**Background**

A small costume studio needs an arm-mounted motorized claw gauntlet: a two-finger claw, worn on one forearm, that grips real objects in front of an audience. One performer will wear it, and one is to be built this year. The studio will look after it with hand tools.

**Goals**

- Pick up and hold a 0.5 kg prop.
- Exert and withstand 62 N at each fingertip when stalled wide open.
- Open to at least 380 mm between the fingertips, and close until they touch.
- Close from fully open in 2.5 s or less, at a speed the wearer can set.
- Open and close from the hand that wears it, without letting go.
- Let the fingers be pulled open by hand when the power is off.
- Last a two-hour event on one charge: 100 full cycles, each with a 5 s hold.
- Show its working parts.

**Constraints**

- Mass up to 2.6 kg.
- At any finger position, no longer than 800 mm, no wider than 130 mm and no taller than 550 mm.
- The forearm measures 230 mm round, about 200 mm behind the centre of the fist. The fist is 90 mm wide.
- Power comes from the studio's 11.1 V packs, which it charges on its own charger. Draw is 29 W at most.
- One switch, within reach of the free hand, cuts the drive.
- No part of the drive may move into the space for the arm.
- Frame and fingers must accept the studio's bolt-on props: 12.7 mm holes at 19.05 mm pitch, ringed by 3.6 mm holes on 19.56 and 38.1 mm circles, for 6-32 screws.
- Use is indoors and dry, at room temperature.
- Cost matters moderately: this is a middle-priced product, with no budget for tooling that a single unit can't repay.

# The design

## What the arm and the fingers must carry

Wide open, each tip is 183 mm ahead of its pivot. 62 N × 0.183 m = 11.3 N m a finger, or 22.7 N m for both. These forces oppose each other inside the claw, so the wearer carries only its weight and the prop.

Shut, a 0.5 kg prop weighs 4.9 N. With friction of 0.3 at two pads, each must press with 4.9 / (2 × 0.3) = 8.2 N.

## Decisions

**1. The arm lies between two flat rails.** They are 38.1 × 2.5 mm aluminium, 127 mm apart, and carry the prop pattern. An octagonal cuff, 101.6 mm across, has four rubber bumpers that leave about 82 mm for a 73 mm forearm. The 25 mm grip stands 210 mm ahead of it, with 108 mm between its hubs. Wires enter near its foot, which leaves 96 mm for the fist. A closed shell would be stiffer, but would hide the works. Folded rail edges would also be stiffer, but would foul the grip hubs, the carriage's guide or the controller. So the rails stay flat and softer, with their strength still to be tested.

**2. One motor sits at the tail.** A gearmotor on the finger pivots would need 22.7 N m, 45 times what this 0.5 N m unit gives. It would also move 0.33 kg about 0.41 m forward and add 1.3 N m at the wrist. At the tail, the motor balances part of the fingers' weight.

**3. A steep screw and a push rod close the claw.** The screw is Tr8 with an 8 mm lead.
- *Speed:* 290 rpm × 8 mm = 39 mm/s, so the 76.4 mm stroke takes 2.0 s. A 2 mm lead would take 8 s, and would lock against being pulled open.
- *Force:* the rod acts on the lower finger at an effective lever of 109 mm open and 48 mm shut. 210 N × 0.109 m = 22.8 N m. Shut, the same thrust gives about 21 N a tip.
- *Motor:* without friction, 210 N needs 210 × 0.008 / 2π = 0.27 N m. The motor gives 0.5 N m at 2.5 A; the rest is for friction in two greased brass nuts and on the carriage's guide.

**4. A guide rod steadies the carriage.** The push rod must pass outside the finger, so its pin sits 24 mm beside the screw. That makes 210 × 24 = 5.0 N m, or 105 N at each of two bushes 48 mm apart. They run on an 8 mm rod beside the lower rail. The carriage stays below that rail's upper face, out of the arm's space.

**5. Thrust goes straight to the pivot.** The front bearing holds the screw both ways, so closing pulls the screw's front part instead of buckling it. The bearing block has a 7 mm foot that shares the lower pivot block's four screws. The rear bearing floats.

**6. Two equal gears link the fingers.** A second push rod would have to get past the arm to reach the upper finger. The gears have 127 teeth of module 0.8, which gives exactly 101.6 mm between pivots. The mesh carries half of the drive's 22.8 N m: 11.4 / 0.0508 = 224 N; nominal tooth bending is 224 / (6.5 × 0.8 × 0.45) = 96 MPa. I choose 7075-T6 for margin. Bare, the gears could draw in a fingertip, so a clear guard is bolted to the upright. It covers the mesh on the near side, and its two noses fill the gaps ahead of and behind the teeth to within 1.2 mm.

**7. The fingers are lapped plates with two 45° knees.** Straight fingers would leave only a wedge of space between them. One-piece sides would need fewer screws, but one bent tip would scrap a whole side. Here eight equal plates make all the middle and tip sections. The rod pushes on the far side and the gears mesh on the near side, so a hollow spool with six screws a side carries torque across each root. Milled webs join the sides at the knees. Serrated pads form the tips.

**8. The forefinger gives the orders.** Two hold-to-run buttons sit under the upper rail, 38 and 57 mm ahead of the grip's axis. They stand no lower than the grip hub, so the finger must lift to press one. A knob sets the speed. The two-pole master switch on the upper rail is the stop.

## Making one

- **Laser-cut 6061:** rails, splices, prop strip and finger plates.
- **Laser-cut and bent 5052:** cuff halves, because 6061-T6 may crack at a 2 mm bend radius.
- **Turned 6061:** spacers, spools, gear hubs, screw barrels, push rod and its post.
- **Milled 6061:** pivot blocks, clamps, bearing blocks, shoe and webs.
- **Hobbed 7075:** gears, on turned and milled blanks.
- **Printed PETG:** pads and, in clear, the gear guard. **Laser-cut acrylic and acetal:** small plates.
- **Bought:** gearmotor with encoder, screw and nuts, coupler, bearings, guide rod, bushes, rod ends, pack and its strap, prop cord, switches and fasteners.

Nothing needs a mould or die of its own.

## Wiring that never bends

Motor and encoder leads climb the far side of the cuff. Leads from the two limit switches rise inside the grip. No wire crosses a moving joint. The limit switches are normally closed, so a broken lead blocks travel in that switch's direction. A 7.5 A fuse sits at the pack's plug.

## Assembly and service

1. Splice the lower rail; add motor mount and cuff, with the prop strip on it.
2. Run rear nut, clamp and front nut onto the greased screw, then pinch the clamp, so that both threads are in step.
3. Add guide rod, bearings and blocks. Screw the drive under the rail and slide in the motor.
4. Fit the grip, then the upright with its pivot blocks. Its faced length sets the gear centres.
5. Fit the limit switches, then the upper rail with its switch, driver, dial and buttons; add the controller.
6. Build each finger round its pivot block. Mesh the gears at equal angles, and bolt the guard over them.
7. Fit the push rod and adjust its length until the pads meet.
8. Plug in the wires, strap on the pack, and set the current limit to 210 N of thrust.

A 20 mm hook-and-loop strap opens by hand whenever the pack comes off for charging. Cable ties would have to be cut each time, and cutters can pierce the pack and start a fire.

## Check against the brief

The model that follows doesn't show the prop cord. Nor does it have the pack's cut-off, which must be in before it is released for building.

| Target | Verdict |
|---|---|
| 0.5 kg prop | Met by calculation: 21 N a pad against 8.2 N |
| 62 N at each tip | To be tested, for strength too; calculation gives 62 N, with no surplus for losses in gears and pivots. If it falls short, the thrust limit must rise and the parts it loads be worked out again |
| 380 mm opening, tips touch | Met: about 435 mm; rod length sets the touch |
| Close in 2.5 s, speed adjustable | To be timed: 2.0 s unloaded, or 2.2 s with the pack at 9.9 V, before friction. Over 2.5 s, the gearbox needs a lower ratio |
| One-handed control; stop switch | Met: buttons 38 and 57 mm ahead of the grip's axis, just above the forefinger; the switch, on top, cuts both supply poles |
| Pulled open with power off | To be tested, through the gearbox, which must change if it is too stiff |
| 100 cycles in two hours | Met by calculation: 100 × 9 s × 2.5 A = 625 mAh, plus 200 mAh for electronics, from 1000 mAh. Whether the studio's packs match the one drawn is still to be asked |
| 11.1 V, 29 W | Not shown yet: a fresh pack at 12.6 V would briefly give 33 W, so the controller caps the motor at 11 V: 11 × 2.5 + 12.6 × 0.1 = 28.8 W. That is so close, without the driver's own loss, that the draw must be measured on a fresh pack, and the cap lowered if it passes 29 W |
| 2.6 kg | Estimated at 2.05 to 2.35 kg; to be weighed |
| 800 × 130 × 550 mm | Met: 709 mm when nearly shut, 115 mm wide, 481 mm tall when open |
| Forearm and fist | Met: 82 mm across for a 73 mm forearm, 96 mm for a 90 mm fist |
| Arm's space clear of the drive | Met: the carriage stays 0.5 mm below the lower rail's upper face, and the gears 107 mm ahead of the grip's axis |
| Prop pattern, visible works | Met on the fingers' free holes and on the frame. Pack and boards cover most of the upper rail and the drive runs under the lower one, so a perforated strip runs forward from the cuff beside the arm, with five free large holes and their rings |
| Indoors and dry | Met: PETG softens only near 80 °C; not for wet use |
| Middle price | Not costed; gears, milled parts and bought parts must be priced before release |
| Upkeep with hand tools | Met: hex keys, spanners, a screwdriver, cutters and circlip pliers, with a vice for the light press fits |

**Weak spots**

- The flat rails are the softest part. A 40 N push up or down at the tips, resisted by the cuff alone, may bring them to about 160 MPa, 0.6 of yield. To be tested; if they stay bent, they need thicker sheet.
- At full grip the pads may stand about 1.5 mm out of line. About 11 mm of their 12.7 mm width still meets.
- The guard leaves the mesh open on its far side, between the fingers' roots. On the near side, the gears' windows and large holes pass under its edges, which can trap a fingertip pushed into one. This hazard stays open: before release, the guard must grow to cover the windows and close the far side. Until then the free hand must keep clear.
- The screw doesn't lock. The controller holds the grip, and a power cut can drop the prop. A 500 mm cord of 3 mm nylon, supplied with the claw and tied from prop to finger with 150 mm between the knots, catches it.
- The pack has no protection circuit of its own; the controller warns at 10.5 V and stops driving at 9.9 V. If left on, the electronics drain it further, and it may burn when recharged. A cut-off must disconnect it at 3.3 V in any cell: this need is missed. A module that reads each cell at the balance plug, carries 2.6 A and draws next to nothing once it has tripped has still to be found, placed and wired.

design.py (build123d, millimetres) builds the pieces and their assembly, and ends with product, the parts list, where each made piece names the folder of its shop programs. Its other words: bodies: what moves as one, the first standing still; joins: how the copies of a body hold; joints: a tree, each at 0 in the pose drawn; holds_by: the pair that keeps a setting, or hand, or load; stops: copies that meet at the end of a range; loops: pins that close a linkage; couples: gears, screws, belts and cables; cables: drawn only; order: each copy with the way it comes from, and how far; show: about six seconds of the product at work; stands: false if it is held, hung or bolted down; yearly: how many are made in a year; spec: the ratings, loads, sizes and flows of such a product; drives: what moves each axis; tools: tool points with their payload. Part 1 of 3:

FILE: design.py
"""DeathGrip: a two-finger claw worn on the forearm, closed by a gearmotor through a lead screw, a push rod and two gears."""

import math
from itertools import product as pairs

from build123d import *


# ---------------------------------------------------------------- hole pattern and fasteners
PITCH, WIDTH = 19.05, 38.1
SHEET = 2.5
BIG, SMALL, PRINTED_HOLE = 12.7, 3.6, 3.8
HUB_R = 9.78  # 0.770 in hub pattern
HUB_SQ = HUB_R * math.sqrt(0.5)
WIDE_SQ = PITCH * math.sqrt(0.5)  # 1.5 in hub pattern
INSET = PITCH - WIDE_SQ  # from a plate's end to its corner holes
NO6, NO6_PITCH, NO6_DRILL = 3.5, 0.794, 2.7  # 6-32 UNC
QUARTER, UNC_PITCH, UNF_PITCH, UNC_DRILL, UNF_DRILL = 6.35, 1.27, 0.907, 5.1, 5.5  # 1/4-20 UNC and 1/4-28 UNF
NO10, NO10_PITCH = 4.83, 1.058  # 10-24 UNC
HEAD_D, HEAD_H, HEAD_SEAT = 5.6, 3.5, 6.3
TAP_DEPTH, RUN_OUT, SHORT_RUN_OUT = 9.5, 1.7, 1.25  # of blind 6-32 holes
LEAD_IN = 0.4
SLIT, PINCH_SEAT = 1.6, 8  # a pinch screw's head bears this far from the slit's middle

# ---------------------------------------------------------------- frame
Z_MID, RAIL_GAP = 229.8, 127  # the lower finger's second knee is the lowest point
RAIL_HOLES = 15
RAIL_L = (RAIL_HOLES + 1) * PITCH
Z_UNDER = Z_MID - RAIL_GAP / 2 - SHEET
X_CUFF, X_SWITCH, X_GRIP, X_UPRIGHT = PITCH, 4 * PITCH, 12 * PITCH, RAIL_L + 3 * PITCH
SPLICE_L, SPLICE_T, SPLICE_WAIST = 20, 5, 1.5
TUBE_D, TUBE_WALL = 25, 2
CUFF_AF, CUFF_T, CUFF_BEND_R, CUFF_LAP = 101.6, 2, 2, 18.5
CUFF_SIDE = CUFF_AF * math.tan(math.radians(22.5))
CUFF_SPACER_D, CUFF_SPACER_H = 25.4, (RAIL_GAP - CUFF_AF - CUFF_T) / 2
CUSHION = 7  # the bumpers meet the forearm before any screw head does
RING_D, RING_H, RING_RECESS = 26, 4.5, (14.25, 1.3)  # the recess clears a pivot bearing's flange
ACRYLIC = 3
STRIP_HOLES = 7  # the cuff lies behind the first two
GRIP_HUB_H, GRIP_HUB_R, GRIP_LOBE_R, GRIP_LUG, GRIP_PINCH = 9.5, 17, 4.2, 23.5, 19.3
GRIP_BORE = TUBE_D + 0.05
X_BUTTON_PLATE, BUTTON_PLATE, BUTTON_EDGE = 14.5 * PITCH, (37, 27, 6), 9  # under the upper rail, where only the outstretched forefinger reaches
BUTTON_X, BUTTON_THREAD, BUTTON_PITCH = (PITCH / 2, -PITCH / 2), 8, 0.75  # close and open, each under a large hole
SWITCH_CUT = (13, 19.2)  # the standard cut-out for a 15 x 21 rocker switch
PORT_Z, PORT_D = -47, 8  # the limit switches' leads enter the grip here

# ---------------------------------------------------------------- pivots and gears
TEETH, MODULE, PRESSURE_ANGLE, BACKLASH = 127, 0.8, 20, 0.1
PIVOT_Z = TEETH * MODULE / 2
PIVOT_REACH = 25.4
X_PIVOT = X_UPRIGHT + PIVOT_REACH
BLOCK_OUT, BLOCK_IN, BLOCK_NOSE, BLOCK_HOLLOW = RAIL_GAP / 2 - PIVOT_Z, 10, 9, 20
SOCKET_D, SPIGOT_D, SPIGOT_L = 21.5, 21.4, 12
UPRIGHT_L = 2 * (PIVOT_Z - BLOCK_IN)
SPACER_SEAT, SPACER_PRESS, SPACER_L, SPACER_FLANGE = 10, 0.04, 8, (12, 1.5)
RACE_D, BOLT_HOLE = 8.3, 6.4
SHOULDER_D, SHOULDER_L, SHOULDER_HEAD = 6.32, 57.15, (9.5, 4.76)  # shoulder screw 1/4 x 2 1/4 in
FR188_W, FR188_FLANGE, FR188_LIP = 4.76, 13.9, 1.14  # flanged bearing 1/4 x 1/2 in
PIVOT_SEAT = BIG - 0.01  # a light press on its outer ring
GEAR_D, GEAR_FACE, GEAR_RECESS, GEAR_RIM_R, GEAR_BORE = (TEETH + 2) * MODULE, 6.5, 1.5, 48.5, 25.4
GEAR_TWIST = 90 / TEETH  # the web's pattern lies a quarter pitch from a tooth, so that two equal gears mesh
WINDOW_APEX, WINDOW_BASE, WINDOW_HALF, WINDOW_R = 26, 42, 15, 3.2
HUB_D, HUB_H, HUB_PILOT_H = 45, 5, 1.5
COLLAR_D, COLLAR_L, COLLAR_NOSE, COLLAR_SEAT = 12, 17.5, 1, (10, 5)

# ---------------------------------------------------------------- fingers
ROOT_ANGLE, KNEE_ANGLE = 10.3, 45
ROOT_HOLES, KNEE_HOLES = 5, 4
ROOT_L = ROOT_HOLES * PITCH
KNEE_FIRST, KNEE_GAP = 9.5, 10.5  # from a knee to the first large hole, and back to the end of the plate before it
KNEE_L = KNEE_FIRST + KNEE_HOLES * PITCH
KNEE_TAB = KNEE_GAP + 2 * INSET
ROOT_GAP = WIDTH
MID_GAP, TIP_GAP = ROOT_GAP - 2 * SHEET, ROOT_GAP - 4 * SHEET  # each plate laps inside the one before it, without a joggle
WEB_T, WEB_HALF, WEB_POST, WEB_SKIN = 6.35, 17, 7, 2
U_SPOOL, SPOOL_D, SPOOL_FLANGE, SPOOL_WAIST, SPOOL_BORE, SPOOL_END = 2 * PITCH, 25.4, 9.5, 20, 13.5, (10, 4)  # behind the gear
PILOT_D, PILOT_L = 12.5, 2  # enters a plate's large hole
PAD_SPACER_D = 6
PAD_T, PAD_BACK, PAD_APEX, PAD_HEEL = 12.7, 32, (21, 2), (2, -20.5)
PAD_TEETH, PAD_TOOTH = 11, 1.2
PAD_SPACER_L = (TIP_GAP - PAD_T) / 2
ROOT_OUT = ROOT_GAP / 2 + SHEET
RACE_IN = ROOT_GAP / 2 - FR188_LIP
RACE_OUT = RACE_IN + FR188_W
GEAR_IN = ROOT_OUT + HUB_H - GEAR_RECESS
GUARD_HALF, GUARD_RISE, GUARD_T, GUARD_GAP, GUARD_TIP, GUARD_FOOT = 40, 20, 5, 1.2, 20, 9  # its noses end GUARD_TIP from the mesh
GUARD_IN, GUARD_SEAT = GEAR_IN + GEAR_FACE + GUARD_GAP, 33
CLOSE_ANGLE, OPEN_ANGLE = 46.8, 7.6

# ---------------------------------------------------------------- drive
DROP = PITCH  # from the lower rail down to the lead screw
Z_SCREW = Z_UNDER - DROP
SCREW_D, SCREW_ROOT, SCREW_PITCH, SCREW_STARTS, SCREW_TURNS = 8, 5.8, 2, 4, 35  # Tr8 x 8
LEAD = SCREW_PITCH * SCREW_STARTS
X_PILLOWS = (2 * PITCH + WIDE_SQ, RAIL_L + PITCH + WIDE_SQ)
PILLOW_T, PILLOW_HALF, PILLOW_FOOT, PILLOW_R, PILLOW_CLEAR = 6.35, 17.5, 11.5, 11.5, 13
BEARING_D, BEARING_W, BEARING_RACE, JOURNAL_D = 16, 5, 8.5, 5  # 625 at both ends
BEARING_SEAT, FLOATING_SEAT, JOURNAL_PRESS = BEARING_D - 0.015, BEARING_D + 0.02, 0.005  # N7 at the front, G7 at the rear, and k5
THRUST_D, THRUST_PITCH, THRUST_NUT = 4, 0.7, (7, 5)  # the M4 lock nut that takes the closing thrust
X_THRUST_BLOCK, THRUST_BLOCK_T, THRUST_SHOULDER = X_PILLOWS[1] + 3.5, 8.5, 1.2  # its front face
FOOT_T, FOOT_HALF, FOOT_TOE = 7, 12.5, 11  # behind the lower gear
CIRCLIP_GROOVE, CIRCLIP_T = (16.8, 1.1), 1  # DIN 472, 16 x 1
X_FRONT_BEARING = X_THRUST_BLOCK - THRUST_SHOULDER - BEARING_W
X_THREAD = X_FRONT_BEARING - SCREW_TURNS * LEAD
X_COUPLER, COUPLER_L, COUPLER_D, COUPLER_LOBE, COUPLER_SEAT = 25, 19, 13, 7.6, 3.5
GEARBOX_D, CAN_D, FLUX_D, MOTOR_SHAFT = 32, 36, 38, 6
X_MOTOR_FACE, GEARBOX_L, CAN_L = 17, 31, 52
MOUNT_T, MOUNT_LUG, MOUNT_PINCH, X_MOUNT = 8, 24.5, 20.2, 0.7
MOUNT_BORE = GEARBOX_D + 0.05
X_BARREL, BARREL_L, BARREL_D, BARREL_BORE, BARREL_GROOVES = 121, 65, 22, 10.2, (4.5, 11)
BARREL_GAP, BARREL_HOLLOW, BARREL_END = 0.5, 17, 12  # the barrel is parted inside the clamp
NUT_FLANGE_H, NUT_BOSS_D, NUT_BOSS_H, NUT_PILOT_H, NUT_PCD = 6.35, 10, 6.5, 3, 16
X_ROD_PIN, ROD_D = 127.5, 12
Y_ROD = (24, 33)  # close to the screw at the carriage, which keeps its moment small, and clear of the plates at the finger
CLAMP_T, CLAMP_HALF, CLAMP_TOP, CLAMP_BOTTOM, CLAMP_PINCH, CLAMP_ARM = 16, 14, 15.5, 18.5, 14.5, 7
CLAMP_BORE = BARREL_D + 0.05
CLAMP_TAP_Y, CLAMP_TAP = 12.5, 6.7  # for the magnet and the shoe
GUIDE_AT, GUIDE_D, GUIDE_FIT, GUIDE_L = (25.5, 14.5), 8, 0.03, 165  # the guide rod lies behind the lower rail's far edge
GUIDE_BOSS_R, GUIDE_SEAT, GUIDE_BLOCK_T, GUIDE_BLOCK_IN = 6, 4.5, 8, 9.5
BUSH_D, BUSH_L, BUSH_PRESS, BUSH_X, BUFFER_D = 10, 8, 0.04, (-35, 13), 12  # the bushes' middles from the rod's pin
SHOE_T, SHOE_SEAT, SHOE_EAR, SHOE_CHAMFER, SHOE_REBATE = 5.6, 2.5, 6.5, 3.5, (19.9, 17.6)  # the rebate passes the rail and its cable ties
MAGNET_D, MAGNET_H = 10, 3
BALL_D, BALL_W, EYE_D, EYE_W, EYE_REACH = 12.7, 9.5, 19, 7.1, 39.7  # 1/4 in rod end
ROD_SETBACK, JAM_NUT_H, ROD_TAP = 20, 4, 21.5
ARM_FACE, PIN_FACE = (y - BALL_W / 2 for y in Y_ROD)
PIN_TAP = 8.5
POST_D, POST_FLANGE, POST_NOSE, POST_RECESS = 15, (25.4, 5.5), (9.5, 2), (8, 30)
STROKE = (-14, 62.4)
VOLTS, AMPS = 11.1, 2.5  # the pack, and the driver's current limit
MOTOR_RPM, MOTOR_TORQUE = 313 * VOLTS / 12, 0.5  # N m at the current limit
TIP_FORCE = 62

# ---------------------------------------------------------------- electrics
PCB, HEADER_PITCH, PIN_SQ, CONTACT_GAP = 1.6, 2.54, 0.64, 0.6
BATTERY, X_BATTERY, BATTERY_PAD = (73, 34, 18), 29.5, (56, 30, 4)
X_STRAP, STRAP_W, STRAP_T, STRAP_LAP = 43, 20, 0.8, 30  # it passes under the rail ahead of the cuff's spacer
X_PAD = BATTERY_PAD[0] / 2 + 2
DRIVER, X_DRIVER, DRIVER_POST = (57.8, 35.6), 6 * PITCH, 9.5
DRIVER_HOLES = [(-PITCH - INSET, -WIDE_SQ), (PITCH + INSET, -WIDE_SQ), (PITCH + INSET, WIDE_SQ), (0, HUB_R)]
TERMINAL_AT, TERMINAL_PITCH = (-16.5, 12.3), 5
CAPACITOR_AT, CAPACITOR_D, CAPACITOR_L, CAPACITOR_LEADS = (-4.5, 1), 8, 17, 3.5
DRIVER_SOCKET_AT = (14.5, -7.6)
CONTROLLER, X_CONTROLLER, CONTROLLER_SPACER = (68.6, 53.3), 177.9, 4
CONTROLLER_HOLES = [(x - X_CONTROLLER, y) for x in (8 * PITCH + INSET, 10 * PITCH + INSET) for y in (-WIDE_SQ, WIDE_SQ)]
HEADERS = {"J1": (8, -30.4, -24.1), "J2": (10, -8.6, -24.1), "J3": (6, -30.4, 24.1), "J4": (8, -12.6, 24.1)}  # ways, first pin
SOCKET_H, PLUG_H = 8.5, 14
DIAL, X_DIAL, DIAL_LIFT, DIAL_HOLE = 34.8, 263.7, 2, 13
DIAL_MOUNT = (34.8, 8, 11)
DIAL_FEET = (14 * PITCH - INSET - X_DIAL, 14 * PITCH + INSET - X_DIAL)
POT_AT, POT_PINS, POT_LUGS, POT_H, POT_SHAFT = (0, 2), (2.5, -7.5), (4.4, -0.5), 7, (6, 18)
DIAL_SOCKET_AT, JST_PITCH = (0, 13), 2
KNOB_D, KNOB_H, KNOB_BORE_L, KNOB_LIFT, KNOB_SET = 19, 14, 10, 15, 5
X_LIMITS, LIMIT_SPANS = (5.5 * PITCH, 10 * PITCH), (PITCH - 2 * INSET, 2 * INSET)  # each is tied through two holes of the rail
BUNDLE_TIES = [(141.5, 0, 349), (197.5, 0, 334), (222, 0, 334)]
LEAD_TIES = [(7 * PITCH, 1), (11 * PITCH, -1)]  # the large hole beside each, and on which side of it
SLEEVE_L, LOOM_AT, LOOM_L = 27, (45, 48, 254), 22

ON_FACE = (Align.CENTER, Align.CENTER, Align.MIN)
UNDER_FACE = (Align.CENTER, Align.CENTER, Align.MAX)


def polar(r, degrees):
    return r * math.cos(math.radians(degrees)), r * math.sin(math.radians(degrees))


def turned(point, degrees):
    c, s = polar(1, degrees)
    return point[0] * c - point[1] * s, point[0] * s + point[1] * c


def tangent(a, ra, b, rb):
    """The ends of the line that touches two circles, to the right of the way from a to b."""
    angle = math.degrees(math.atan2(b[1] - a[1], b[0] - a[0]) - math.acos((ra - rb) / math.dist(a, b)))
    return [(x + polar(r, angle)[0], y + polar(r, angle)[1]) for (x, y), r in ((a, ra), (b, rb))]


def square(half, x=0):
    return [(x + i * half, j * half) for i, j in ((1, 1), (-1, 1), (-1, -1), (1, -1))]


def hub_holes(x=0):
    return [(x + u, v) for u, v in (polar(HUB_R, a) for a in range(0, 360, 45))]


def single_pattern():
    """The twenty small holes round a large hole that stands alone."""
    return hub_holes() + square(WIDE_SQ) + [turned((WIDE_SQ, s * INSET), a) for a in range(0, 360, 90) for s in (1, -1)]


def row_pattern(first, count):
    """The large and the small holes of a perforated plate."""
    large = [(first + k * PITCH, 0) for k in range(count)]
    small = [(first + (k - 0.5) * PITCH, 0) for k in range(count + 1)]
    for x, _ in large:
        small += square(WIDE_SQ, x) + square(HUB_SQ, x) + [(x, HUB_R), (x, -HUB_R)]
    for (x, _), way in ((large[0], -1), (large[-1], 1)):
        small += [(x + way * u, s * v) for u, v in ((WIDE_SQ, INSET), (INSET, WIDE_SQ)) for s in (1, -1)]
    return large, small


def perforate(large, small):
    for points, d in ((large, BIG), (small, SMALL)):
        with Locations(*points):
            Circle(d / 2, mode=Mode.SUBTRACT)


def tapped(places, depth=TAP_DEPTH, d=NO6, drill=NO6_DRILL, run_out=RUN_OUT):
    """Blind tapped holes, down from each place."""
    with Locations(*places):
        Cylinder(d / 2, depth, align=UNDER_FACE, mode=Mode.SUBTRACT)
        Cylinder(drill / 2, depth + run_out, align=UNDER_FACE, mode=Mode.SUBTRACT)


def bored(places, d, depth):
    with Locations(*places):
        Cylinder(d / 2, depth, align=UNDER_FACE, mode=Mode.SUBTRACT)


def facing(at, normal):
    return Location(Plane(origin=at, z_dir=normal))


def pinched(slit_at, head_side, reach, depth=TAP_DEPTH):
    """Counterbore, clearance hole and thread of a pinch screw; reach: from the slit out to the head's side."""
    mouth = facing(Vector(slit_at) + Vector(head_side) * reach, head_side)
    bored([mouth], HEAD_SEAT, reach - PINCH_SEAT)
    bored([mouth], SMALL, reach)
    tapped([mouth], reach + depth)


def revolved(profile):
    """A half section of (r, z) points, about Z."""
    with BuildSketch(Plane.XZ) as half:
        Polygon(*profile, align=None)
    revolve(half.sketch, Axis.Z)


def ring_profile(d, bore, length, c=LEAD_IN):
    r, b = d / 2, bore / 2
    return [(b + c, 0), (r - c, 0), (r, c), (r, length - c), (r - c, length), (b + c, length), (b, length - c), (b, c)]


def round_edges(part, z, d):
    return [e for e in part.edges().filter_by(GeomType.CIRCLE) if abs(e.radius - d / 2) < 1e-3 and abs(e.arc_center.Z - z) < 1e-3 and abs(e.normal().Z) > 0.99]


# ================================================================ frame
def make_rail():
    with BuildPart() as rail:
        with BuildSketch():
            Rectangle(RAIL_L, WIDTH, align=(Align.MIN, Align.CENTER))
            perforate(*row_pattern(PITCH, RAIL_HOLES))
        extrude(amount=SHEET)
    return rail.part


def make_upper_rail():
    """The master switch's cut-out takes the place of one large hole and of the small ones round it."""
    with BuildPart() as rail:
        with BuildSketch():
            Rectangle(RAIL_L, WIDTH, align=(Align.MIN, Align.CENTER))
            perforate(*[[(x, y) for x, y in points if abs(x - X_SWITCH) > HUB_R] for points in row_pattern(PITCH, RAIL_HOLES)])
            with Locations((X_SWITCH, 0)):
                Rectangle(*SWITCH_CUT, mode=Mode.SUBTRACT)
        extrude(amount=SHEET)
    return rail.part


def make_rail_extension():
    """Its round end passes between the finger's root plates."""
    with BuildPart() as plate:
        with BuildSketch():
            Rectangle(3 * PITCH, WIDTH, align=(Align.MIN, Align.CENTER))
            with Locations((3 * PITCH, 0)):
                Circle(WIDTH / 2)
            perforate([(PITCH, 0), (3 * PITCH, 0)], hub_holes(PITCH) + square(WIDE_SQ, PITCH) + hub_holes(3 * PITCH))
        extrude(amount=SHEET)
    return plate.part


SPLICE_HOLES = list(pairs((-INSET, INSET), (-WIDE_SQ, WIDE_SQ)))


def make_splice():
    with BuildPart() as splice:
        with BuildSketch():
            RectangleRounded(SPLICE_L, WIDTH, 2)
            with Locations(*[(s * (SPLICE_L / 2 + 12 - SPLICE_WAIST), 0) for s in (1, -1)]):
                Circle(12, mode=Mode.SUBTRACT)
            Circle(SMALL / 2, mode=Mode.SUBTRACT)
        extrude(amount=SPLICE_T)
        with Locations(*SPLICE_HOLES):
            Hole(NO6 / 2)
    return splice.part


def cuff_facet(k):
    """The outer face of facet k: 0 is the top, 2 the side toward -Y, 4 the bottom."""
    return Rot(45 * k, 0, 0) * Pos(0, 0, CUFF_AF / 2)


def make_cuff_half():
    """Five facets of an octagon; two halves lap at top and bottom."""
    def corners(af):
        return [(CUFF_LAP, af / 2), *[polar(af / 2 / math.cos(math.radians(22.5)), 112.5 + 45 * k) for k in range(4)], (CUFF_LAP, -af / 2)]

    with BuildPart() as cuff:
        with BuildSketch(Plane.YZ):
            with BuildLine():
                FilletPolyline(*corners(CUFF_AF), radius=CUFF_BEND_R + CUFF_T)
                FilletPolyline(*corners(CUFF_AF - 2 * CUFF_T), radius=CUFF_BEND_R)
                for end in (0, -1):
                    Line(corners(CUFF_AF)[end], corners(CUFF_AF - 2 * CUFF_T)[end])
            make_face()
        extrude(amount=WIDTH / 2, both=True)
        bored([cuff_facet(k) for k in range(5)], BIG, CUFF_T)
        bored([cuff_facet(k) * Pos(*p) for k in range(5) for p in single_pattern()], SMALL, CUFF_T)
    return cuff.part


CUFF_SPACER = ring_profile(CUFF_SPACER_D, BIG, CUFF_SPACER_H)
NUT_RING = ring_profile(RING_D, BIG, RING_H, 0.3)


def make_cuff_spacer():
    """Tapped for four screws from the rail and four low heads inside the cuff."""
    with BuildPart() as spacer:
        revolved(CUFF_SPACER)
        with Locations(*hub_holes()):
            Hole(NO6 / 2)
    return spacer.part


def make_nut_ring():
    """Takes a gear hub's four screws from behind the root plate"""
    with BuildPart() as ring:
        revolved(NUT_RING)
        bored([(0, 0, RING_H)], *RING_RECESS)
        with Locations(*square(HUB_SQ)):
            Hole(NO6 / 2)
    return ring.part


def make_prop_strip():
    """Runs forward from the cuff beside the arm, and adds free holes for props. The origin lies at the first large hole."""
    with BuildPart() as strip:
        with BuildSketch():
            with Locations((-PITCH, 0)):
                Rectangle((STRIP_HOLES + 1) * PITCH, WIDTH, align=(Align.MIN, Align.CENTER))
            perforate(*row_pattern(0, STRIP_HOLES))
        extrude(amount=SHEET)
    return strip.part


def make_grip():
    with BuildPart() as grip:
        with BuildSketch(Plane.XY.offset(-RAIL_GAP / 2)):
            Circle(TUBE_D / 2)
            Circle(TUBE_D / 2 - TUBE_WALL, mode=Mode.SUBTRACT)
        extrude(amount=RAIL_GAP)
        chamfer(grip.edges().filter_by(GeomType.CIRCLE), LEAD_IN)
        bored([facing((-TUBE_D / 2, 0, PORT_Z), (-1, 0, 0))], PORT_D, TUBE_D / 2)
    return grip.part


BUTTON_PLATE_TAPS = [(s * (PITCH / 2 + INSET), WIDE_SQ) for s in (1, -1)]


def make_button_plate():
    """Holds the two buttons under the upper rail, clear of the fist."""
    with BuildPart() as plate:
        with BuildSketch():
            with Locations((0, -BUTTON_EDGE)):
                RectangleRounded(*BUTTON_PLATE[:2], 2, align=(Align.CENTER, Align.MIN))
        extrude(amount=BUTTON_PLATE[2])
        with Locations(*[(x, 0) for x in BUTTON_X]):
            Hole(BUTTON_THREAD / 2)
        with Locations(*BUTTON_PLATE_TAPS):
            Hole(NO6 / 2)
    return plate.part


GRIP_HUB_HALF = WIDE_SQ + GRIP_LOBE_R


def grip_hub_outline():
    with BuildSketch() as outline:
        Circle(GRIP_HUB_R)
        with Locations(*square(WIDE_SQ)[2:]):
            Circle(GRIP_LOBE_R)
        with Locations((0, (GRIP_LUG + WIDE_SQ - GRIP_LOBE_R) / 2)):
            RectangleRounded(2 * GRIP_HUB_HALF, GRIP_LUG - WIDE_SQ + GRIP_LOBE_R, GRIP_LOBE_R)
        fillet([v for v in outline.vertices() if abs(math.hypot(v.X, v.Y) - GRIP_HUB_R) < 1e-3 and abs(v.Y) > 1], 3.5)
    return outline.sketch


def make_grip_hub():
    """Clamps an end of the grip, and is screwed to the rail on the 1.5 in pattern."""
    with BuildPart() as hub:
        extrude(grip_hub_outline(), GRIP_HUB_H)
        Hole(GRIP_BORE / 2)
        chamfer(round_edges(hub, 0, GRIP_BORE) + round_edges(hub, GRIP_HUB_H, GRIP_BORE), LEAD_IN)
        with Locations(*square(WIDE_SQ)):
            Hole(NO6 / 2)
        pinched((0, GRIP_PINCH, GRIP_HUB_H / 2), (1, 0, 0), GRIP_HUB_HALF)
        Box(SLIT, GRIP_LUG, GRIP_HUB_H, align=(Align.CENTER, Align.MIN, Align.MIN), mode=Mode.SUBTRACT)
    return hub.part


UPRIGHT_CROSS = UPRIGHT_L / 2 - SPIGOT_L / 2
SOCKET_L = SPIGOT_L + 1


def make_upright():
    """Its faced ends set the gears' centre distance."""
    end, bore, seat = UPRIGHT_L / 2, TUBE_D / 2 - TUBE_WALL, SOCKET_D / 2
    half = [(bore, end - SOCKET_L), (seat, end - SOCKET_L + seat - bore), (seat, end - LEAD_IN), (seat + LEAD_IN, end), (TUBE_D / 2, end)]
    with BuildPart() as upright:
        revolved(half + [(r, -z) for r, z in reversed(half)])
        bored([facing((0, TUBE_D / 2, s * UPRIGHT_CROSS), (0, 1, 0)) for s in (1, 0, -1)], SMALL, TUBE_D)  # the middle one is the gear guard's
    return upright.part


def pivot_block_outline():
    with BuildSketch() as outline:
        Circle(TUBE_D / 2)
        Rectangle(PIVOT_REACH + BLOCK_NOSE, TUBE_D, align=(Align.MIN, Align.CENTER))
        fillet(outline.vertices().group_by(Axis.X)[-1], 3)
    return outline.sketch


def make_pivot_block():
    """Joins upright and rail, and carries a finger's pivot bolt"""
    with BuildPart() as block:
        extrude(pivot_block_outline().moved(Pos(0, 0, -BLOCK_IN)), BLOCK_IN + BLOCK_OUT)
        with Locations((0, 0, -BLOCK_IN)):
            Cylinder(SPIGOT_D / 2, SPIGOT_L, align=UNDER_FACE)
        chamfer(round_edges(block, -BLOCK_IN - SPIGOT_L, SPIGOT_D), LEAD_IN)
        tapped([(*p, BLOCK_OUT) for p in square(HUB_SQ)])
        bored([(0, 0, BLOCK_OUT)], BIG, BLOCK_HOLLOW)
        bored([facing((PIVOT_REACH, TUBE_D / 2, 0), (0, 1, 0))], SPACER_SEAT, TUBE_D)
        chamfer([e for e in block.edges().filter_by(GeomType.CIRCLE) if abs(e.radius - SPACER_SEAT / 2) < 1e-3], LEAD_IN)
        bored([facing((0, TUBE_D / 2, -BLOCK_IN - SPIGOT_L / 2), (0, 1, 0))], NO6, TUBE_D)
    return block.part


SPACER_NOSE = RACE_IN - TUBE_D / 2
PIVOT_SPACER = [(BOLT_HOLE / 2, -SPACER_L), (SPACER_SEAT / 2 - LEAD_IN, -SPACER_L), ((SPACER_SEAT + SPACER_PRESS) / 2, 1 - SPACER_L), ((SPACER_SEAT + SPACER_PRESS) / 2, 0),
                (SPACER_FLANGE[0] / 2, 0), (SPACER_FLANGE[0] / 2, SPACER_FLANGE[1]), (RACE_D / 2, SPACER_FLANGE[1]), (RACE_D / 2, SPACER_NOSE), (BOLT_HOLE / 2, SPACER_NOSE)]


def make_pivot_spacer():
    """Pressed into the pivot block; its nose bears on a bearing's inner ring"""
    with BuildPart() as spacer:
        revolved(PIVOT_SPACER)
    return spacer.part


COLLAR_FLOOR = COLLAR_L - COLLAR_SEAT[1]


def make_pivot_collar():
    """Holds the pivot bolt's head, and bears on the near bearing's inner ring."""
    r, seat = COLLAR_D / 2, COLLAR_SEAT[0] / 2
    with BuildPart() as collar:
        revolved([(BOLT_HOLE / 2, 0), (RACE_D / 2, 0), (RACE_D / 2, COLLAR_NOSE), (r - LEAD_IN, COLLAR_NOSE), (r, COLLAR_NOSE + LEAD_IN), (r, COLLAR_L - LEAD_IN),
                  (r - LEAD_IN, COLLAR_L), (seat, COLLAR_L), (seat, COLLAR_FLOOR), (BOLT_HOLE / 2, COLLAR_FLOOR)])
    return collar.part


# ================================================================ fingers
def make_root_plate():
    """The first large hole is reamed for the pivot bearing."""
    with BuildPart() as plate:
        with BuildSketch():
            with Locations((-PITCH, 0)):
                Rectangle(ROOT_L + PITCH, WIDTH, align=(Align.MIN, Align.CENTER))
            large, small = row_pattern(0, ROOT_HOLES)
            perforate(large[1:], small)
            Circle(PIVOT_SEAT / 2, mode=Mode.SUBTRACT)
        extrude(amount=SHEET)
    return plate.part


def make_knee_plate():
    """Middle and tip plate. The knee is at the origin; the tab laps inside the plate before it."""
    mitre = WIDTH / 2 * math.tan(math.radians(KNEE_ANGLE / 2))
    large, small = row_pattern(KNEE_FIRST, KNEE_HOLES)
    small = [(u, v) for u, v in small if u > -1 or v > 0] + [turned((-KNEE_GAP - INSET, s * WIDE_SQ), KNEE_ANGLE) for s in (1, -1)]
    with BuildPart() as plate:
        with BuildSketch():
            Polygon((KNEE_L, -WIDTH / 2), (KNEE_L, WIDTH / 2), (-mitre, WIDTH / 2), turned((-KNEE_TAB, WIDTH / 2), KNEE_ANGLE),
                    turned((-KNEE_TAB, -WIDTH / 2), KNEE_ANGLE), (mitre, -WIDTH / 2), align=None)
            perforate(large, small)
        extrude(amount=SHEET)
    return plate.part


SPOOL_TAPS, SPOOL_TAP = square(HUB_SQ) + [(0, HUB_R), (0, -HUB_R)], 6.7


def make_root_standoff():
    """A hollow spool that passes the drive's torque between a finger's far and near plate, so that the finger does not twist"""
    r, waist, bore, end, pilot = SPOOL_D / 2, SPOOL_WAIST / 2, SPOOL_BORE / 2, ROOT_GAP / 2, PILOT_D / 2
    flange = [(waist, end - SPOOL_FLANGE), (r, end - SPOOL_FLANGE), (r, end - LEAD_IN), (r - LEAD_IN, end)]
    nose = [(pilot, end), (pilot, end + PILOT_L - LEAD_IN), (pilot - LEAD_IN, end + PILOT_L), (SPOOL_END[0] / 2, end + PILOT_L), (SPOOL_END[0] / 2, end - SPOOL_END[1])]
    with BuildPart() as spool:
        revolved([(u, -z) for u, z in reversed(flange)] + flange + nose + [(bore, end - SPOOL_END[1]), (bore, -end)])
        tapped([facing((*p, s * end), (0, 0, s)) for p in SPOOL_TAPS for s in (1, -1)], SPOOL_TAP, run_out=SHORT_RUN_OUT)
    return spool.part


def cross_web(length):
    """Joins a finger's two sides at a lap, with two screws in each edge. Y lies across the finger."""
    with BuildPart() as web:
        Box(2 * WEB_HALF, length, WEB_T, align=ON_FACE)
        with Locations((0, 0, WEB_SKIN)):
            Box(2 * (WEB_HALF - WEB_POST), length, WEB_T, align=ON_FACE, mode=Mode.SUBTRACT)
        Hole(BIG / 2)
        tapped([facing((x, s * length / 2, WEB_T / 2), (0, s, 0)) for x in (WIDE_SQ, -WIDE_SQ) for s in (1, -1)])
    return web.part


def make_middle_standoff():
    return cross_web(MID_GAP)


def make_tip_standoff():
    return cross_web(TIP_GAP)


def make_pad_spacer():
    with BuildPart() as spacer:
        Cylinder(PAD_SPACER_D / 2, PAD_SPACER_L, align=ON_FACE)
        chamfer(spacer.edges().filter_by(GeomType.CIRCLE), 0.3)
        Hole(SMALL / 2)
    return spacer.part


def make_finger_pad():
    """The origin lies at the tip plate's end. The points of the two pads meet when the claw is shut."""
    heel, apex = Vector(PAD_HEEL), Vector(PAD_APEX)
    step = (apex - heel) / PAD_TEETH
    root = Vector(-step.Y, step.X).normalized() * PAD_TOOTH
    serration = [heel + step * (k / 2) + root * (k % 2) for k in range(2 * PAD_TEETH + 1)]
    with BuildPart() as pad:
        with BuildSketch() as profile:
            with BuildLine():
                Polyline((-12, WIDTH / 2), (-PAD_BACK + 8, WIDTH / 2), (-PAD_BACK, 11), (-PAD_BACK, 2), (-14, -WIDTH / 2), *serration)
                RadiusArc(apex, (-12, WIDTH / 2), -42)
            make_face()
            fillet(profile.vertices().sort_by(Axis.X)[-1], 1)
            with Locations(*[(-INSET, s * WIDE_SQ) for s in (1, -1)]):
                Circle(PRINTED_HOLE / 2, mode=Mode.SUBTRACT)
        extrude(amount=PAD_T)
    return pad.part


def gear_outline():
    """Involute teeth; the first stands on +X."""
    pitch_r = TEETH * MODULE / 2
    base_r = pitch_r * math.cos(math.radians(PRESSURE_ANGLE))

    def half_angle(r):
        involute = lambda radius: math.tan(math.acos(base_r / radius)) - math.acos(base_r / radius)
        return math.degrees((math.pi * MODULE / 2 - BACKLASH) / (2 * pitch_r) + involute(pitch_r) - involute(r))

    radii = (pitch_r - 1.25 * MODULE, pitch_r, pitch_r + MODULE)
    with BuildSketch() as outline:
        with BuildLine():
            edges = []
            for k in range(TEETH):
                a = 360 * k / TEETH
                rising, falling = ([polar(r, a + s * half_angle(r)) for r in radii] for s in (-1, 1))
                following = polar(radii[0], a + 360 / TEETH - half_angle(radii[0]))
                edges += [Edge.make_three_point_arc(*rising), Edge.make_line(rising[2], falling[2]), Edge.make_three_point_arc(*falling[::-1]), Edge.make_line(falling[0], following)]
            add(edges)
        make_face()
    return outline.sketch


def gear_window():
    with BuildSketch() as window:
        Polygon((WINDOW_APEX, 0), (WINDOW_BASE, -WINDOW_HALF), (WINDOW_BASE, WINDOW_HALF), align=None)
        fillet(window.vertices(), WINDOW_R)
    return window.sketch


GEAR_SPOKE = [(u, s * v) for s in (1, -1) for u, v in ((PITCH + INSET, WIDE_SQ), (PITCH + HUB_SQ, HUB_SQ), (WIDTH - HUB_SQ, HUB_SQ), (PITCH + WIDE_SQ, WIDE_SQ),
                                                     (WIDTH, HUB_R), (WIDTH + INSET, WIDE_SQ), (WIDTH + HUB_SQ, HUB_SQ))]
GEAR_LARGE = [polar(WIDTH, a + GEAR_TWIST) for a in range(45, 360, 90)]
GEAR_SMALL = [polar(PITCH, a + GEAR_TWIST) for a in range(0, 360, 45)] + [turned(p, a + GEAR_TWIST) for a in range(45, 360, 90) for p in GEAR_SPOKE]
GEAR_WEB = GEAR_FACE - 2 * GEAR_RECESS


def make_gear():
    with BuildPart() as gear:
        extrude(gear_outline(), GEAR_FACE)
        bored([facing((0, 0, 0), (0, 0, -1)), (0, 0, GEAR_FACE)], 2 * GEAR_RIM_R, GEAR_RECESS)
        with BuildSketch():
            Circle(GEAR_BORE / 2)
            for points, d in ((GEAR_LARGE, BIG), (GEAR_SMALL, SMALL)):
                with Locations(*points):
                    Circle(d / 2)
            with PolarLocations(0, 4, GEAR_TWIST):
                add(gear_window())
        extrude(amount=GEAR_FACE, mode=Mode.SUBTRACT)
        chamfer(round_edges(gear, GEAR_RECESS, GEAR_BORE), LEAD_IN)
    return gear.part


HUB_PILOT_D, HUB_BORE = GEAR_BORE - 0.04, BIG + 0.03
HUB_TAPS = [polar(PITCH, a) for a in range(0, 360, 45)]


def make_gear_hub():
    """Centred on the pivot bearing's outer ring; its pilot centres the gear."""
    top, r, pilot, bore = HUB_H + HUB_PILOT_H, HUB_D / 2, HUB_PILOT_D / 2, HUB_BORE / 2
    with BuildPart() as hub:
        revolved([(bore + 0.3, 0), (r - LEAD_IN, 0), (r, LEAD_IN), (r, HUB_H - LEAD_IN), (r - LEAD_IN, HUB_H), (pilot, HUB_H), (pilot, top - 0.3), (pilot - 0.3, top), (bore, top), (bore, 0.3)])
        with Locations(*square(HUB_SQ)):
            Hole(SMALL / 2)
        with Locations(*HUB_TAPS):
            Hole(NO6 / 2)
    return hub.part


def make_gear_guard():
    """Covers the mesh. Its two noses fill the gaps into which the teeth run, and the rear one is seated on the upright. Z is toward the near side."""
    top = GUARD_IN + GUARD_T
    with BuildPart() as guard:
        with BuildSketch(Plane.XY.offset(GUARD_IN)):
            RectangleRounded(2 * GUARD_HALF, 2 * GUARD_RISE, 3)
        extrude(amount=GUARD_T)
        for way, foot in ((-1, GUARD_FOOT), (1, GEAR_IN - GUARD_GAP)):
            with BuildSketch(Plane.XY.offset(foot)):
                with Locations((way * (GUARD_TIP + GUARD_HALF) / 2, 0)):
                    Rectangle(GUARD_HALF - GUARD_TIP, 2 * GUARD_RISE)
                with Locations((0, PIVOT_Z), (0, -PIVOT_Z)):
                    Circle(GEAR_D / 2 + GUARD_GAP, mode=Mode.SUBTRACT)
            extrude(amount=GUARD_IN - foot)
        bored([facing((-PIVOT_REACH, GUARD_RISE, 0), (0, 1, 0))], TUBE_D, 2 * GUARD_RISE)
        bored([(-PIVOT_REACH, 0, top)], HEAD_SEAT, top - GUARD_SEAT)
        bored([(-PIVOT_REACH, 0, top)], PRINTED_HOLE, top)
    return guard.part


def make_rod_post():
    """Stands in the first large holes of the lower finger's middle plates, is screwed to the far one, and takes the push rod's pin"""
    r, pilot, nose, shoulder, flange = POST_D / 2, PILOT_D / 2, POST_NOSE[0] / 2, MID_GAP / 2, POST_FLANGE[0] / 2
    near, back, neck = -shoulder - SHEET, shoulder - POST_FLANGE[1], PIN_FACE - POST_NOSE[1]
    with BuildPart() as post:
        revolved([(0, near), (pilot - LEAD_IN, near), (pilot, near + LEAD_IN), (pilot, -shoulder), (r, -shoulder), (r, back), (flange, back), (flange, shoulder), (pilot, shoulder),
                  (pilot, neck), (nose, PIN_FACE), (0, PIN_FACE)])
        tapped([(0, 0, PIN_FACE)], PIN_TAP, QUARTER, UNC_DRILL, 2 * UNC_PITCH)
        bored([facing((0, 0, near), (0, 0, -1))], *POST_RECESS)
        bored([(*p, shoulder) for p in square(HUB_SQ)], NO6, POST_FLANGE[1])
    return post.part


# ================================================================ drive
def motor_mount_outline():
    with BuildSketch() as outline:
        with Locations((-DROP, 0)):
            Rectangle(DROP + MOUNT_LUG, 2 * DROP, align=(Align.MIN, Align.CENTER))
        corners = outline.vertices().sort_by(lambda v: v.X + v.Y)
        fillet(corners[1:], 1)
        fillet(outline.vertices().sort_by(lambda v: v.X + v.Y)[0], DROP)
    return outline.sketch


MOUNT_TAP = 6.7


def make_motor_mount():
    """Pinches the 32 mm gearbox. +Y is toward the rail."""
    with BuildPart() as mount:
        extrude(motor_mount_outline(), MOUNT_T)
        Hole(MOUNT_BORE / 2)
        chamfer(round_edges(mount, 0, MOUNT_BORE) + round_edges(mount, MOUNT_T, MOUNT_BORE), LEAD_IN)
        tapped([facing((s * WIDE_SQ, DROP, INSET - X_MOUNT), (0, 1, 0)) for s in (1, -1)], MOUNT_TAP, run_out=SHORT_RUN_OUT)
        pinched((MOUNT_PINCH, 0, MOUNT_T / 2), (0, -1, 0), DROP)
        Box(MOUNT_LUG, SLIT, MOUNT_T, align=(Align.MIN, Align.CENTER, Align.MIN), mode=Mode.SUBTRACT)
    return mount.part


def bearing_block_outline():
    touch, foot = tangent((0, 0), PILLOW_R, (PILLOW_HALF, DROP - PILLOW_FOOT), 0)
    with BuildSketch() as outline:
        with BuildLine():
            Polyline(touch, foot, (PILLOW_HALF, DROP), (-PILLOW_HALF, DROP), (-foot[0], foot[1]), (-touch[0], touch[1]))
            ThreePointArc((-touch[0], touch[1]), (0, -PILLOW_R), touch)
        make_face()
    return outline.sketch


def guide_boss(outline):
    """Adds the boss round the guide rod to a sketch, and rounds the corners in which it meets a flat."""
    with Locations(GUIDE_AT):
        Circle(GUIDE_BOSS_R)
    fillet([v for v in outline.vertices() if abs(math.dist((v.X, v.Y), GUIDE_AT) - GUIDE_BOSS_R) < 1e-3 and v.X < GUIDE_AT[0] - 1], 3.5)


def pillow_block_outline():
    with BuildSketch() as outline:
        add(bearing_block_outline())
        Polygon((0, 0), *tangent((0, 0), PILLOW_R, GUIDE_AT, GUIDE_BOSS_R), (GUIDE_AT[0], DROP), (0, DROP), align=None)
        guide_boss(outline)
    return outline.sketch


PILLOW_TAP = 8.5


def make_pillow_block():
    """+Y is toward the rail. The rear bearing floats in its bore, and a lug on the far side seats the guide rod"""
    with BuildPart() as block:
        extrude(pillow_block_outline(), PILLOW_T)
        Hole(FLOATING_SEAT / 2)
        bored([(*GUIDE_AT, PILLOW_T)], GUIDE_D, GUIDE_SEAT)
        chamfer(round_edges(block, PILLOW_T, FLOATING_SEAT) + round_edges(block, PILLOW_T, GUIDE_D), LEAD_IN)
        tapped([facing((s * WIDE_SQ, DROP, PILLOW_T / 2), (0, 1, 0)) for s in (1, -1)], PILLOW_TAP)
    return block.part


FOOT_MIDDLE = X_THRUST_BLOCK - X_UPRIGHT
FOOT_L, THRUST_TAP_Z = FOOT_TOE - FOOT_MIDDLE, X_THRUST_BLOCK - X_PILLOWS[1]
GROOVE_Z = THRUST_SHOULDER + BEARING_W


def foot_outline():
    with BuildSketch() as outline:
        with Locations((0, DROP - FOOT_T / 2)):
            Rectangle(2 * FOOT_HALF, FOOT_T)
    return outline.sketch


def make_thrust_block():
    """Holds the front bearing between a shoulder and a circlip. Its foot takes the screw's thrust straight to the pivot block. +Y is toward the rail, +Z aft."""
    with BuildPart() as block:
        extrude(bearing_block_outline(), THRUST_BLOCK_T, dir=(0, 0, 1))
        extrude(foot_outline(), FOOT_L, dir=(0, 0, -1))
        bored([(0, 0, THRUST_BLOCK_T)], PILLOW_CLEAR, THRUST_BLOCK_T)
        bored([(0, 0, THRUST_BLOCK_T)], BEARING_SEAT, THRUST_BLOCK_T - THRUST_SHOULDER)
        bored([(0, 0, GROOVE_Z + CIRCLIP_GROOVE[1])], *CIRCLIP_GROOVE)
        chamfer(round_edges(block, THRUST_BLOCK_T, BEARING_SEAT), 0.3)
        tapped([facing((s * WIDE_SQ, DROP, THRUST_TAP_Z), (0, 1, 0)) for s in (1, -1)], PILLOW_TAP)
        bored([facing((x, DROP, z), (0, 1, 0)) for z, x in square(HUB_SQ, FOOT_MIDDLE)], SMALL, FOOT_T)
        bored([facing((0, DROP, FOOT_MIDDLE), (0, 1, 0))], BIG, FOOT_T)
    return block.part


def guide_block_outline():
    with BuildSketch() as outline:
        with Locations((GUIDE_BLOCK_IN, DROP)):
            Rectangle(GUIDE_AT[0] - GUIDE_BLOCK_IN, FOOT_T, align=(Align.MIN, Align.MAX))
        guide_boss(outline)
        fillet(outline.vertices().group_by(Axis.X)[0], 1)
    return outline.sketch


def make_guide_block():
    """Seats the guide rod's front end, under one of the grip hub's screws"""
    with BuildPart() as block:
        extrude(guide_block_outline(), GUIDE_BLOCK_T)
        bored([facing((*GUIDE_AT, 0), (0, 0, -1))], GUIDE_D, GUIDE_SEAT)
        chamfer(round_edges(block, 0, GUIDE_D), LEAD_IN)
        bored([facing((WIDE_SQ, DROP, GUIDE_BLOCK_T / 2), (0, 1, 0))], SMALL, FOOT_T)
    return block.part


NUT_HOLES = [polar(NUT_PCD / 2, a) for a in range(45, 360, 90)]
GROOVE_W, GROOVE_DEPTH, BARREL_TAP = 0.8, 0.3, 8.2
BARREL_HALVES = [(BARREL_L - BARREL_GAP) / 2 + s * (X_ROD_PIN - X_BARREL) for s in (1, -1)]


def barrel_half(length):
    """Carries a lead nut on its face at z = 0; the clamp pinches its other end."""
    r, bore, hollow = BARREL_D / 2, BARREL_BORE / 2, BARREL_HOLLOW / 2
    with BuildPart() as barrel:
        revolved([(bore + 0.3, 0), (r - 0.3, 0), (r, 0.3), (r, length - LEAD_IN), (r - LEAD_IN, length), (hollow, length), (hollow, BARREL_END), (bore, BARREL_END), (bore, 0.3)])
        for z in BARREL_GROOVES:
            with BuildSketch(Plane.XY.offset(z - GROOVE_W / 2)):
                Circle(BARREL_D)
                Circle(r - GROOVE_DEPTH, mode=Mode.SUBTRACT)
            extrude(amount=GROOVE_W, mode=Mode.SUBTRACT)
        tapped([facing((*p, 0), (0, 0, -1)) for p in NUT_HOLES], BARREL_TAP)
    return barrel.part


def make_nut_barrel():
    return barrel_half(BARREL_HALVES[0])


def make_front_barrel():
    """It is run along the screw into the open clamp, turning with its nut, and pinched where it stands: so the two nuts' threads are in step."""
    return barrel_half(BARREL_HALVES[1])


def carriage_clamp_outline():
    with BuildSketch() as outline:
        Polygon((-CLAMP_HALF, -CLAMP_BOTTOM), (CLAMP_HALF, -CLAMP_BOTTOM), (ARM_FACE, -CLAMP_ARM), (ARM_FACE, CLAMP_ARM), (CLAMP_HALF, CLAMP_TOP), (-CLAMP_HALF, CLAMP_TOP), align=None)
        fillet(outline.vertices(), 1)
    return outline.sketch


CLAMP_SCREWS = (CLAMP_T / 4, 3 * CLAMP_T / 4)
CLAMP_TAPS = [(-1, CLAMP_SCREWS[0]), *[(1, z) for z in CLAMP_SCREWS]]  # side and place
SHOE_BOTTOM = GUIDE_AT[1] - SHOE_EAR


def make_carriage_clamp():
    """Each screw pinches one half of the barrel. The arm takes the push rod's pin, and the shoe sits in a step above it. +Y is toward the rail."""
    with BuildPart() as clamp:
        extrude(carriage_clamp_outline(), CLAMP_T)
        Hole(CLAMP_BORE / 2)
        chamfer(round_edges(clamp, 0, CLAMP_BORE) + round_edges(clamp, CLAMP_T, CLAMP_BORE), LEAD_IN)
        for z in CLAMP_SCREWS:
            pinched((0, -CLAMP_PINCH, z), (-1, 0, 0), CLAMP_HALF)
        with Locations((CLAMP_HALF, SHOE_BOTTOM)):
            Box(CLAMP_HALF, CLAMP_TOP, CLAMP_T, align=Align.MIN, mode=Mode.SUBTRACT)
        tapped([facing((s * CLAMP_HALF, CLAMP_TAP_Y, z), (s, 0, 0)) for s, z in CLAMP_TAPS], CLAMP_TAP, run_out=SHORT_RUN_OUT)
        bored([facing((ARM_FACE, 0, CLAMP_T / 2), (1, 0, 0))], QUARTER, ARM_FACE)
        Box(SLIT, CLAMP_BOTTOM, CLAMP_T, align=(Align.CENTER, Align.MAX, Align.MIN), mode=Mode.SUBTRACT)
    return clamp.part


BUSH_Z = [CLAMP_T / 2 + x - BUSH_L / 2 for x in BUSH_X]  # of their rear faces, in the clamp's frame
SHOE_ENDS, SHOE_OUT, SHOE_TOP = (BUSH_Z[0], BUSH_Z[1] + BUSH_L), GUIDE_AT[0] + SHOE_EAR, GUIDE_AT[1] + SHOE_EAR


def make_guide_shoe():
    """Its two bushes run on the guide rod, which takes the offset push rod's moment and lift off the screw"""
    with BuildPart() as shoe:
        with BuildSketch(Plane.XY.offset(SHOE_ENDS[0])) as section:
            Polygon((CLAMP_HALF, SHOE_BOTTOM), (SHOE_OUT, SHOE_BOTTOM), (SHOE_OUT, SHOE_TOP), (SHOE_REBATE[0], SHOE_TOP), SHOE_REBATE, (CLAMP_HALF, SHOE_REBATE[1]), align=None)
            chamfer(section.vertices().group_by(Axis.X)[-1], SHOE_CHAMFER)
            with Locations(GUIDE_AT):
                Circle(BUSH_D / 2, mode=Mode.SUBTRACT)
        extrude(amount=SHOE_ENDS[1] - SHOE_ENDS[0])
        with Locations((CLAMP_HALF + SHOE_T, 0, BUSH_Z[0] + BUSH_L)):
            Box(SHOE_OUT, SHOE_TOP, BUSH_Z[1] - BUSH_Z[0] - BUSH_L, align=Align.MIN, mode=Mode.SUBTRACT)
        chamfer([e for z in SHOE_ENDS for e in round_edges(shoe, z, BUSH_D)], 0.3)
        mouths = [facing((CLAMP_HALF + SHOE_T, CLAMP_TAP_Y, z), (1, 0, 0)) for z in CLAMP_SCREWS]
        bored(mouths, HEAD_SEAT, SHOE_T - SHOE_SEAT)
        bored(mouths, SMALL, SHOE_T)
    return shoe.part


def make_push_rod():
    with BuildPart() as rod:
        Cylinder(ROD_D / 2, ROD_L, align=ON_FACE)
        chamfer(rod.edges().filter_by(GeomType.CIRCLE), 0.5)
        tapped([facing((0, 0, 0), (0, 0, -1)), (0, 0, ROD_L)], ROD_TAP, QUARTER, UNF_DRILL, 3 * UNF_PITCH)
    return rod.part


# ================================================================ boards and their mounts
def header_pins(name):
    ways, x, y = HEADERS[name]
    return [(x + k * HEADER_PITCH, y) for k in range(ways)]


TERMINAL_PINS = [(TERMINAL_AT[0] + (k - 1.5) * TERMINAL_PITCH, TERMINAL_AT[1]) for k in range(4)]
CAPACITOR_PINS = [(CAPACITOR_AT[0], CAPACITOR_AT[1] + s * CAPACITOR_LEADS / 2) for s in (1, -1)]
DRIVER_PINS = [(DRIVER_SOCKET_AT[0], DRIVER_SOCKET_AT[1] + k * HEADER_PITCH) for k in range(4)]
POT_LEADS = [(POT_AT[0] + k * POT_PINS[0], POT_AT[1] + POT_PINS[1]) for k in (-1, 0, 1)]
DIAL_PINS = [(DIAL_SOCKET_AT[0] + k * JST_PITCH, DIAL_SOCKET_AT[1]) for k in (-1, 0, 1)]


def board(size, holes):
    with BuildPart() as laminate:
        with BuildSketch():
            RectangleRounded(*size, 1)
            for d, points in holes:
                with Locations(*points):
                    Circle(d / 2, mode=Mode.SUBTRACT)
        extrude(amount=PCB)
    return laminate.part


def make_driver_board():
    return board(DRIVER, [(SMALL, DRIVER_HOLES), (1.3, TERMINAL_PINS), (0.8, CAPACITOR_PINS), (1, DRIVER_PINS)])

def make_controller_board():
    return board(CONTROLLER, [(SMALL, CONTROLLER_HOLES), (1, [p for name in HEADERS for p in header_pins(name)])])


def make_dial_board():
    return board((DIAL, DIAL), [(SMALL, square(DIAL_HOLE)), (1, POT_LEADS), (0.75, DIAL_PINS), (2, [(POT_AT[0] + s * POT_LUGS[0], POT_AT[1] + POT_LUGS[1]) for s in (1, -1)])])


def make_driver_tray():
    with BuildPart() as tray:
        with BuildSketch():
            RectangleRounded(DRIVER[0], WIDTH, 1)
            with Locations(*DRIVER_HOLES):
                Circle(SMALL / 2, mode=Mode.SUBTRACT)
        extrude(amount=ACRYLIC)
    return tray.part


DIAL_SCREW_Z = DIAL_LIFT + DIAL / 2 - DIAL_HOLE


def make_dial_mount():
    """Holds the dial board on edge on the upper rail."""
    with BuildPart() as mount:
        Box(*DIAL_MOUNT, align=ON_FACE)
        with Locations(*[(x, 0) for x in DIAL_FEET]):
            Hole(NO6 / 2)
        bored([facing((s * DIAL_HOLE, DIAL_MOUNT[1] / 2, DIAL_SCREW_Z), (0, 1, 0)) for s in (1, -1)], NO6, DIAL_MOUNT[1])
    return mount.part


KNOB_BORE, KNOB_CHAMFER = POT_SHAFT[0] + 0.1, 1.5


def make_knob():
    with BuildPart() as knob:
        Cylinder(KNOB_D / 2, KNOB_H, align=ON_FACE)
        chamfer(round_edges(knob, KNOB_H, KNOB_D), KNOB_CHAMFER)
        chamfer(round_edges(knob, 0, KNOB_D), LEAD_IN)
        bored([facing((0, 0, 0), (0, 0, -1))], KNOB_BORE, KNOB_BORE_L)
        bored([facing((KNOB_D / 2, 0, KNOB_SET), (1, 0, 0))], NO6, KNOB_D / 2)
    return knob.part


def make_battery_pad():
    """Cushions the pack from the cuff's screw heads"""
    with BuildPart() as pad:
        with BuildSketch():
            RectangleRounded(*BATTERY_PAD[:2], 2)
        extrude(amount=BATTERY_PAD[2])
    return pad.part


# ================================================================ bought parts
def socket_screw(length, d=NO6, head=(HEAD_D, HEAD_H), key=2.78):
    r, h, tip = head[0] / 2, head[1], d / 10
    with BuildPart() as screw:
        revolved([(0, -length), (d / 2 - tip, -length), (d / 2, tip - length), (d / 2, 0), (r, 0), (r, h - tip), (r - tip, h), (0, h)])
        with BuildSketch(Plane.XY.offset(h)):
            RegularPolygon(key / 2, 6, major_radius=False)
        extrude(amount=-0.6 * h, mode=Mode.SUBTRACT)
    return screw.part


def make_pivot_bolt():
    with BuildPart() as bolt:
        add(socket_screw(LENGTHS["Pivot bolt"], NO10, SHOULDER_HEAD, 3.18))
        Cylinder(SHOULDER_D / 2, SHOULDER_L, align=UNDER_FACE)
    return bolt.part


def button_screw(length):
    with BuildPart() as screw:
        revolved([(0, -length), (1.4, -length), (NO6 / 2, 0.35 - length), (NO6 / 2, 0), (3.3, 0), (3.3, 0.4), (2.6, 1.3), (1.5, 1.85), (0, 1.85)])
        with BuildSketch(Plane.XY.offset(1.85)):
            RegularPolygon(1, 6, major_radius=False)
        extrude(amount=-1.2, mode=Mode.SUBTRACT)
    return screw.part


def make_set_screw():
    with BuildPart() as screw:
        revolved([(0, -QUARTER), (1, -QUARTER), (NO6 / 2, 0.75 - QUARTER), (NO6 / 2, 0), (0, 0)])
        with BuildSketch():
            RegularPolygon(0.8, 6, major_radius=False)
        extrude(amount=-2, mode=Mode.SUBTRACT)
    return screw.part


def hex_nut(d, flats, height):
    with BuildPart() as nut:
        with BuildSketch():
            RegularPolygon(flats / 2, 6, major_radius=False)
            Circle(d / 2, mode=Mode.SUBTRACT)
        extrude(amount=height)
    return nut.part


def sleeve(d, bore, length):
    with BuildPart() as tube:
        Cylinder(d / 2, length, align=ON_FACE)
        Hole(bore / 2)
    return tube.part


def outer_ring(d, race, width, flange=None):
    """With its balls and shields, which lie a little below the faces."""
    r, b, lip = d / 2, race / 2 + 0.2, d / 2 - 1.2
    rim = [(flange[0] / 2, 0), (flange[0] / 2, flange[1]), (r, flange[1])] if flange else [(r - 0.3, 0), (r, 0.3)]
    with BuildPart() as ring:
        revolved([(b, 0.2), (lip, 0.2), (lip, 0), *rim, (r, width - 0.3), (r - 0.3, width), (lip, width), (lip, width - 0.2), (b, width - 0.2)])
    return ring.part


def make_circlip():
    with BuildPart() as clip:
        with BuildSketch():
            Circle(CIRCLIP_GROOVE[0] / 2)
            Circle(CIRCLIP_GROOVE[0] / 2 - 1.8, mode=Mode.SUBTRACT)
            with Locations(*[polar(6.4, a) for a in (68, 112)]):
                Circle(1.6)
                Circle(0.85, mode=Mode.SUBTRACT)
            Polygon((0, 0), polar(BEARING_D, 82), polar(BEARING_D, 98), align=None, mode=Mode.SUBTRACT)
        extrude(amount=CIRCLIP_T)
    return clip.part


def make_guide_rod():
    with BuildPart() as rod:
        Cylinder((GUIDE_D - GUIDE_FIT) / 2, GUIDE_L, align=ON_FACE)
        chamfer(rod.edges().filter_by(GeomType.CIRCLE), LEAD_IN)
    return rod.part


X_SCREW_END = X_COUPLER + COUPLER_L / 2 + 0.25
JOURNAL_L, NOSE_L = BEARING_W - 0.5, BEARING_W + THRUST_NUT[1] + 1.2


def make_lead_screw():
    """Four-start rolled screw, bought with its ends turned; z = 0 where the thread begins."""
    crest, root, length = SCREW_D / 2, SCREW_ROOT / 2, SCREW_TURNS * LEAD
    with BuildSketch() as section:
        with BuildLine():
            for a in range(0, 360, 360 // SCREW_STARTS):
                ThreePointArc(polar(crest, a - 16), polar(crest, a), polar(crest, a + 16))
                Line(polar(crest, a + 16), polar(root, a + 29))
                ThreePointArc(polar(root, a + 29), polar(root, a + 45), polar(root, a + 61))
                Line(polar(root, a + 61), polar(crest, a + 74))
        make_face()
    faces = Solid.extrude_linear_with_rotation(section.face(), (0, 0, 0), (0, 0, LEAD), 360).faces().sort_by(Axis.Z)
    thread = Solid(Shell([faces[0], *[Pos(0, 0, k * LEAD) * f for k in range(SCREW_TURNS) for f in faces[1:-1]], Pos(0, 0, length - LEAD) * faces[-1]]))
    rear, land, j, nose = X_SCREW_END - X_THREAD, -BEARING_W - 1, (JOURNAL_D + JOURNAL_PRESS) / 2, THRUST_D / 2
    slip = JOURNAL_D / 2 - 0.01
    with BuildPart() as screw:
        # A rolled thread gives no full journal above its root, so the rear end too is turned down
        revolved([(0, rear), (slip - LEAD_IN, rear), (slip, rear + LEAD_IN), (slip, land - 1), (j, land), (j, 0), (0, 0)])
        revolved([(u, length + z) for u, z in ((0, 0), (j, 0), (j, JOURNAL_L - 0.3), (j - 0.3, JOURNAL_L), (nose, JOURNAL_L), (nose, NOSE_L - LEAD_IN), (nose - LEAD_IN, NOSE_L), (0, NOSE_L))])
        add(thread)
    return screw.part
